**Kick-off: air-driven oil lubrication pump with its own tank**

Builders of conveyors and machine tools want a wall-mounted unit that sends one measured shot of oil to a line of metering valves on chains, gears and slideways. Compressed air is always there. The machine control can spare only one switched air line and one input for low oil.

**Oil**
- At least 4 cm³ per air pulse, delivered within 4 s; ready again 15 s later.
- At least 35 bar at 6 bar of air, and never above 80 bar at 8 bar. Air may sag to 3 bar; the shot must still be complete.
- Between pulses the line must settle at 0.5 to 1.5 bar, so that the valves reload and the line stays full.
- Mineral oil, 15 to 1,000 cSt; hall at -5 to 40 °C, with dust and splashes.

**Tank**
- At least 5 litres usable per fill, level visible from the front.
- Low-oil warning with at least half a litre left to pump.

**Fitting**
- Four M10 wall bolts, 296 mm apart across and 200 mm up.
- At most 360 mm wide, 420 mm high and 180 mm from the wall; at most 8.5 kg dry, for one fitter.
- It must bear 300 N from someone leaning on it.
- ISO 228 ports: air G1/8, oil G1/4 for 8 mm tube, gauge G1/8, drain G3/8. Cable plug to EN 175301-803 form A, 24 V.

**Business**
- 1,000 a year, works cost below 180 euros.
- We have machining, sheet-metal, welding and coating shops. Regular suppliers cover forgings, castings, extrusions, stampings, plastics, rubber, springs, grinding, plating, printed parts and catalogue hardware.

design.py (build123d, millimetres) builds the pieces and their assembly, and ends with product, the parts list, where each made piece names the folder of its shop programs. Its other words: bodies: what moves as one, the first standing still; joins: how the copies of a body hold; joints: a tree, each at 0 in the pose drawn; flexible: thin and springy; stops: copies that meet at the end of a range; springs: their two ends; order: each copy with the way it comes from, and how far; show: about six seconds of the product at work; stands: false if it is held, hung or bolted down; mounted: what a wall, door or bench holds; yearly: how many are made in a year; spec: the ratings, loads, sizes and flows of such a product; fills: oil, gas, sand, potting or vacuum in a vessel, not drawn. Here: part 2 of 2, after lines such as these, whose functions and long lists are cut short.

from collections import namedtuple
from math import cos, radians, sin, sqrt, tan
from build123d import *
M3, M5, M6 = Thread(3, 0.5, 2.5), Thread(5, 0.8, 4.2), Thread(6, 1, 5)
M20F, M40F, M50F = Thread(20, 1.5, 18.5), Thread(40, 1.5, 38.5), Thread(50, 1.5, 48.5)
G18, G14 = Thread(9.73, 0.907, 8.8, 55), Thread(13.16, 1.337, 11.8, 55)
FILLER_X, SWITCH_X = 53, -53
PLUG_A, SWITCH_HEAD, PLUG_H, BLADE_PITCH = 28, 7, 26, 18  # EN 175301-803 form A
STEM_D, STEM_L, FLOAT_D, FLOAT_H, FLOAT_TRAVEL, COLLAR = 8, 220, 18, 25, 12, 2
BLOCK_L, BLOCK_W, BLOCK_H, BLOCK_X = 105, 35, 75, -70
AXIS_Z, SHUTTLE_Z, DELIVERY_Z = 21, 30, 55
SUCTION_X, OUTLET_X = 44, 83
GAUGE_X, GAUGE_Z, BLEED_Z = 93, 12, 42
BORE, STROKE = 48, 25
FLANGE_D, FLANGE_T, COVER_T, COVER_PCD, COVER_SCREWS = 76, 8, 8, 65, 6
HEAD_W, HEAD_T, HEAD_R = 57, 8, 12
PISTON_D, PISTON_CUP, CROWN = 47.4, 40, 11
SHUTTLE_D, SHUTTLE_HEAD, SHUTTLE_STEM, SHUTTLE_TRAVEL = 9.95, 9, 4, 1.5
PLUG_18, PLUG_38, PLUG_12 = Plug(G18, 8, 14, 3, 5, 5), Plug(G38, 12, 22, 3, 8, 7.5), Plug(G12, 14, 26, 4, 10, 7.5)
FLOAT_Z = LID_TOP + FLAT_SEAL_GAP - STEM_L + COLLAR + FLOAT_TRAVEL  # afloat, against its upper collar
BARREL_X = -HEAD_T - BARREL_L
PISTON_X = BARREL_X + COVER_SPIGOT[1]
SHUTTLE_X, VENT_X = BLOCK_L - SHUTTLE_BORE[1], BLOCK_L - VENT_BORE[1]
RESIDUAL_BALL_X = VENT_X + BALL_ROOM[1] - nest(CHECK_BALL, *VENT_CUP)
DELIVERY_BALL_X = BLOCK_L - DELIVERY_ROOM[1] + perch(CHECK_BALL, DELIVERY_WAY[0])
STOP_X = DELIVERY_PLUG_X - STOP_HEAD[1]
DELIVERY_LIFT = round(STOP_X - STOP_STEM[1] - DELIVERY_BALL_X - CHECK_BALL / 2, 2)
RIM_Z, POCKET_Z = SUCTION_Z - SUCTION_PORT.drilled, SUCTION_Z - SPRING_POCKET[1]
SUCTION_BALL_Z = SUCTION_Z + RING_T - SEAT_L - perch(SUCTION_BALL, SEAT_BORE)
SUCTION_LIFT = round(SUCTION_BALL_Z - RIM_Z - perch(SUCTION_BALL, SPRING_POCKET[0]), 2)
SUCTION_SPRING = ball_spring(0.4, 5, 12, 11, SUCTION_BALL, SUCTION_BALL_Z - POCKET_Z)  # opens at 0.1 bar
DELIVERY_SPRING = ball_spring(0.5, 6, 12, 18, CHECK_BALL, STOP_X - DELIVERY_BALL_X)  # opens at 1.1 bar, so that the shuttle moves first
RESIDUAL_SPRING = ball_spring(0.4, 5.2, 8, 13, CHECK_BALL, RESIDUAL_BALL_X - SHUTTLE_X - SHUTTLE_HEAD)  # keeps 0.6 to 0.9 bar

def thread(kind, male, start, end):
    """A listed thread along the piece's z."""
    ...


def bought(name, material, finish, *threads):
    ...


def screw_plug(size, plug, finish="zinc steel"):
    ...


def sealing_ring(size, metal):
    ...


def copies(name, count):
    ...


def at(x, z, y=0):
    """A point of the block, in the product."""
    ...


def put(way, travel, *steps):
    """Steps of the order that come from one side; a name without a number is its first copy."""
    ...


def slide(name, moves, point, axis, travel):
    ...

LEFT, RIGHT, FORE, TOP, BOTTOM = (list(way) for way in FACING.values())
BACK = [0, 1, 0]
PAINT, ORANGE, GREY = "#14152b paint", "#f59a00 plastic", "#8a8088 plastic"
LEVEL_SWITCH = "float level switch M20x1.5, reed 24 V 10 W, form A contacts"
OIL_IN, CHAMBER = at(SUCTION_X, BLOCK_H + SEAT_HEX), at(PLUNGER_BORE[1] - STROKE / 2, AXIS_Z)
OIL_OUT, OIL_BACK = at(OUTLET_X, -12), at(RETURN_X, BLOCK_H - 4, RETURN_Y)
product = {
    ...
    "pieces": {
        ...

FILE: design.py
        "Neck seal": bought("flat sealing ring 44 x 48 x 1", "rubber NBR", "black rubber"),
        "Switch seal": bought("flat sealing ring 20 x 27 x 1", "rubber NBR", "black rubber"),
        "Guide ring": {**bought("split piston guide ring 48 x 4 x 1.5", "PTFE", "grey plastic"), "flexible": True},
        "Breather": bought("sintered filter plug 5 x 3, 80 um", "sintered bronze", "bronze"),
        "Drain plug": screw_plug("G3/8", PLUG_38, "dark grey steel"),
        "Delivery plug": screw_plug("G3/8", PLUG_38),
        "End plug": screw_plug("G1/2", PLUG_12),
        "Gauge plug": screw_plug("G1/8", PLUG_18),
        "Sealing ring 6": sealing_ring("6x10", "aluminium"),
        "Gauge ring": sealing_ring("10x14", "aluminium"),
        "Sealing ring 14": sealing_ring("13x18", "copper"),
        "Drain ring": sealing_ring("17x21", "aluminium"),
        "Copper ring": sealing_ring("17x23", "copper"),
        "End ring": sealing_ring("21x26", "aluminium"),
        "Outlet union": bought("compression union G1/4 for 8 mm tube", "brass", "brass", thread(G14, True, 0, -11)),
        "Elbow": bought("compression elbow R1/8 for 6 mm tube", "brass", "brass", thread(G18, True, 0, -7.5)),
        "Suction filter": bought("suction strainer G1/8, 20 x 22, 150 um", "stainless steel 304", "stainless steel", thread(G18, True, 0, -7)),
        "Strainer": bought("filler strainer basket 33.5 x 70, rim 37, 300 um", "PA6", "white plastic"),
        "Neck nut": bought("lock nut M40x1.5", "PA6", "black plastic", thread(M40F, False, 0, 7)),
        "Switch nut": bought("lock nut M20x1.5", "brass", "brass", thread(M20F, False, 0, 6)),
        "Level switch": {**bought(LEVEL_SWITCH, "PA6", GREY, thread(M20F, True, 0, -10), thread(M3, False, SWITCH_HEAD, SWITCH_HEAD - 9)), "grams": 80},
        "Float": {**bought(LEVEL_SWITCH, "PP", "black plastic"), "grams": 3},
        "Level plug": {**bought("cable plug EN 175301-803 form A, with gasket and gland", "PA6", GREY), "grams": 22},
    },
    "bodies": {
        "frame": ["Tank wrap-1"],
        "piston": ["Piston-1", "Piston seal-1", "Guide ring-1", "Plunger-1", "Piston screw-1", "Sealing ring 6-2"],
        "shuttle": ["Shuttle-1", "Shuttle seal-1"],
        "delivery ball": ["Delivery ball-1"],
        "suction ball": ["Suction ball-1"],
        "residual ball": ["Residual ball-1"],
        "float": ["Float-1"],
    },
    "joins": [
        # Oil-tight TIG seams
        *[["Tank wrap-1", copy, "weld"] for copy in ("Tank side-1", "Tank side-2", "Back plate-1", "Drain boss-1", "Sight boss-1", "Sight boss-2")],
        *[["Back plate-1", copy, "weld"] for copy in copies("Tank side", 2)],
        ["Tank wrap-1", "Floor pad-1", "weld"],  # stitched; floor and pad are left bare where block and washers bear
        *[[copy, "Tank wrap-1", "press"] for copy in copies("Standoff", 6)],
        # Each elbow's nut closes a ferrule on the tube
        *[["Sight tube-1", copy, "crimp"] for copy in copies("Elbow", 2)],
        ["Breather-1", "Cylinder head-1", "press"],
        ["Label-1", "Pump block-1", "glue"],
    ],
    "joints": [
        slide("stroke", "piston", at(PISTON_X, AXIS_Z), RIGHT, STROKE),
        slide("vent", "shuttle", at(SHUTTLE_X, SHUTTLE_Z), RIGHT, SHUTTLE_TRAVEL),
        slide("residual", "residual ball", at(RESIDUAL_BALL_X, SHUTTLE_Z), LEFT, SHUTTLE_TRAVEL),
        slide("delivery", "delivery ball", at(DELIVERY_BALL_X, DELIVERY_Z), RIGHT, DELIVERY_LIFT),
        slide("suction", "suction ball", at(SUCTION_X, SUCTION_BALL_Z), BOTTOM, SUCTION_LIFT),
        slide("level", "float", [SWITCH_X, 0, FLOAT_Z], BOTTOM, FLOAT_TRAVEL),
    ],
    "stops": [
        {"joint": "stroke", "at": 0, "between": ["Piston-1", "End cover-1"]},
        {"joint": "stroke", "at": STROKE, "between": ["Piston-1", "Cylinder head-1"]},
        {"joint": "vent", "at": 0, "between": ["Shuttle-1", "Pump block-1"]},
        {"joint": "vent", "at": SHUTTLE_TRAVEL, "between": ["Shuttle-1", "Residual ball-1"]},
        {"joint": "delivery", "at": 0, "between": ["Delivery ball-1", "Pump block-1"]},
        {"joint": "delivery", "at": DELIVERY_LIFT, "between": ["Delivery ball-1", "Ball stop-1"]},
        {"joint": "suction", "at": 0, "between": ["Suction ball-1", "Suction seat-1"]},
        {"joint": "suction", "at": SUCTION_LIFT, "between": ["Suction ball-1", "Pump block-1"]},
        {"joint": "residual", "at": 0, "between": ["Residual ball-1", "Vent seat-1"]},
        {"joint": "residual", "at": SHUTTLE_TRAVEL, "between": ["Residual ball-1", "Shuttle-1"]},
        *[{"joint": "level", "at": end, "between": ["Float-1", "Level switch-1"]} for end in (0, FLOAT_TRAVEL)],
    ],
    "springs": [
        {"copy": "Return spring-1", "from": ["piston", at(PISTON_X + CROWN, AXIS_Z)], "to": ["frame", at(-HEAD_T, AXIS_Z)]},
        {"copy": "Suction spring-1", "from": ["frame", at(SUCTION_X, POCKET_Z)], "to": ["suction ball", at(SUCTION_X, POCKET_Z + SUCTION_SPRING.fitted)]},
        {"copy": "Delivery spring-1", "from": ["delivery ball", at(STOP_X - DELIVERY_SPRING.fitted, DELIVERY_Z)], "to": ["frame", at(STOP_X, DELIVERY_Z)]},
        {"copy": "Residual spring-1", "from": ["shuttle", at(SHUTTLE_X + SHUTTLE_HEAD, SHUTTLE_Z)],
         "to": ["residual ball", at(SHUTTLE_X + SHUTTLE_HEAD + RESIDUAL_SPRING.fitted, SHUTTLE_Z)]},
    ],
    "order": [
        {"put": ["Tank wrap-1"]},
        *put(BOTTOM, 10, copies("Standoff", 6)),
        *put(TOP, 20, "Floor pad"),
        *put(BACK, 20, copies("Sight boss", 2)),
        *put(FORE, 20, "Drain boss"),
        *put(LEFT, 20, ["Tank side-1"]),
        *put(RIGHT, 20, ["Tank side-2"]),
        *put(BACK, 20, "Back plate"),
        {"group": "plunger", "steps": [
            {"put": ["Piston-1"]},
            *put(RIGHT, 30, "Plunger"),
            *put(LEFT, 25, ["Sealing ring 6-2"], "Piston screw", "Guide ring", "Piston seal")]},
        {"group": "shuttle", "steps": [{"put": ["Shuttle-1"]}, *put(LEFT, 10, "Shuttle seal"), *put(RIGHT, 20, "Residual spring")]},
        {"group": "vent seat", "steps": [{"put": ["Vent seat-1"]}, *put(LEFT, 10, "Vent seal", "Residual ball")]},
        {"group": "head", "steps": [{"put": ["Cylinder head-1"]}, *put(BOTTOM, 10, "Breather")]},
        {"group": "pump", "steps": [
            {"put": ["Pump block-1"]},
            *put(TOP, 40, "Suction spring", "Suction ball", "Sealing ring 14", "Suction seat", "Suction filter"),
            *put(RIGHT, 60, "@shuttle", "@vent seat", "End ring", "End plug"),
            *put(RIGHT, 40, "Delivery ball", "Delivery spring", "Ball stop", "Copper ring", "Delivery plug"),
            *put(FORE, 20, "Gauge ring", "Gauge plug", "Sealing ring 6", "Bleed screw", "Label"),
            *put(BOTTOM, 20, ["Sealing ring 14-2"], "Outlet union"),
            *put(LEFT, 40, "Plunger seal", "@head", copies("Head screw", 4), "Cylinder"),
            *put(LEFT, 110, "Return spring", "@plunger"),
            *put(LEFT, 30, "Cover seal", "End cover", copies("Cover screw", COVER_SCREWS)),
            *put(TOP, 45, "Suction seal", "Return seal", copies("Screw seal", 4))]},
        *put(BOTTOM, 45, "@pump"),
        *put(TOP, 260, copies("Floor washer", 4), copies("Floor screw", 4)),
        *put(FORE, 30, "Drain ring", "Drain plug", copies("Elbow", 2), "Sight tube"),
        {"group": "lid", "steps": [
            {"put": ["Lid-1"]},
            *put(TOP, 230, "Neck seal", "Switch seal", "Filler neck", ["Level switch-1", "Float-1"]),
            *put(BOTTOM, 230, "Neck nut", "Switch nut")]},
        *put(TOP, 230, "Lid gasket", "@lid"),
        *put(TOP, 80, copies("Lid washer", 6), copies("Lid screw", 6), "Strainer", "Filler cap", "Level plug", "Plug screw"),
    ],
    "show": [
        {"move": {"stroke": 0.6, "vent": SHUTTLE_TRAVEL}, "seconds": 0.3},
        {"move": {"stroke": 3, "delivery": DELIVERY_LIFT}, "seconds": 0.2},
        {"move": {"stroke": STROKE}, "seconds": 1.7},
        {"move": {"delivery": 0}, "seconds": 0.4},
        {"move": {"stroke": STROKE - 0.6, "vent": 0}, "seconds": 0.3},
        {"move": {"stroke": STROKE - 3, "suction": SUCTION_LIFT, "residual": SHUTTLE_TRAVEL}, "seconds": 0.2},
        {"move": {"stroke": 0}, "seconds": 1.7},
        {"move": {"suction": 0, "residual": 0}, "seconds": 0.4},
        {"move": {"level": FLOAT_TRAVEL}, "seconds": 0.8},
    ],
    "fills": [{"in": "Tank wrap-1", "of": "mineral oil", "litres": 6.5}],
    "stands": False,
    "mounted": ["Back plate-1"],
    "spec": {
        "mates": [["End cover-1", "G1/8 port", at(BARREL_X - COVER_T, AXIS_Z), LEFT], ["Pump block-1", "G1/4 port", at(OUTLET_X, 0), BOTTOM],
                  ["Pump block-1", "G1/8 port", at(GAUGE_X, GAUGE_Z, -BLOCK_W / 2), FORE], ["Drain boss-1", "G3/8 port"], ["Level switch-1", "coil A"]],
        # 6 bar of air put 1085 N on the piston; spring and seals take 235 of them at the stroke's end, which leaves 42 bar of oil
        "work": [{"drive": "stroke", "by": "fluid", "out": "stroke", "travel": STROKE, "newtons": 800, "rated": 1085}],
        "loads": [{"in": "Cylinder-1", "bar": 8}, {"in": "Pump block-1", "bar": 70},
                  {"on": "End cover-1", "newtons": 300, "way": BOTTOM}],  # a fitter leans on the cylinder
        "flows": [
            {"of": "oil", "bar": 70, "in": OIL_IN, "out": CHAMBER, "bore": 3, "open": {"suction": SUCTION_LIFT}, "shut": {"suction": 0}},
            {"of": "oil", "bar": 70, "in": CHAMBER, "out": OIL_OUT, "bore": 3,
             "open": {"vent": SHUTTLE_TRAVEL, "delivery": DELIVERY_LIFT}, "shut": {"vent": 0, "delivery": 0}},
            {"of": "oil", "bar": 70, "in": OIL_OUT, "out": OIL_BACK, "bore": 3,
             "open": {"vent": 0, "residual": SHUTTLE_TRAVEL}, "shut": {"vent": SHUTTLE_TRAVEL, "residual": 0}},
        ],
        "volts": 24,
        "size": [320, 163, 375],
        "grams": 12900,  # 7.3 kg dry, and its oil
    },
}
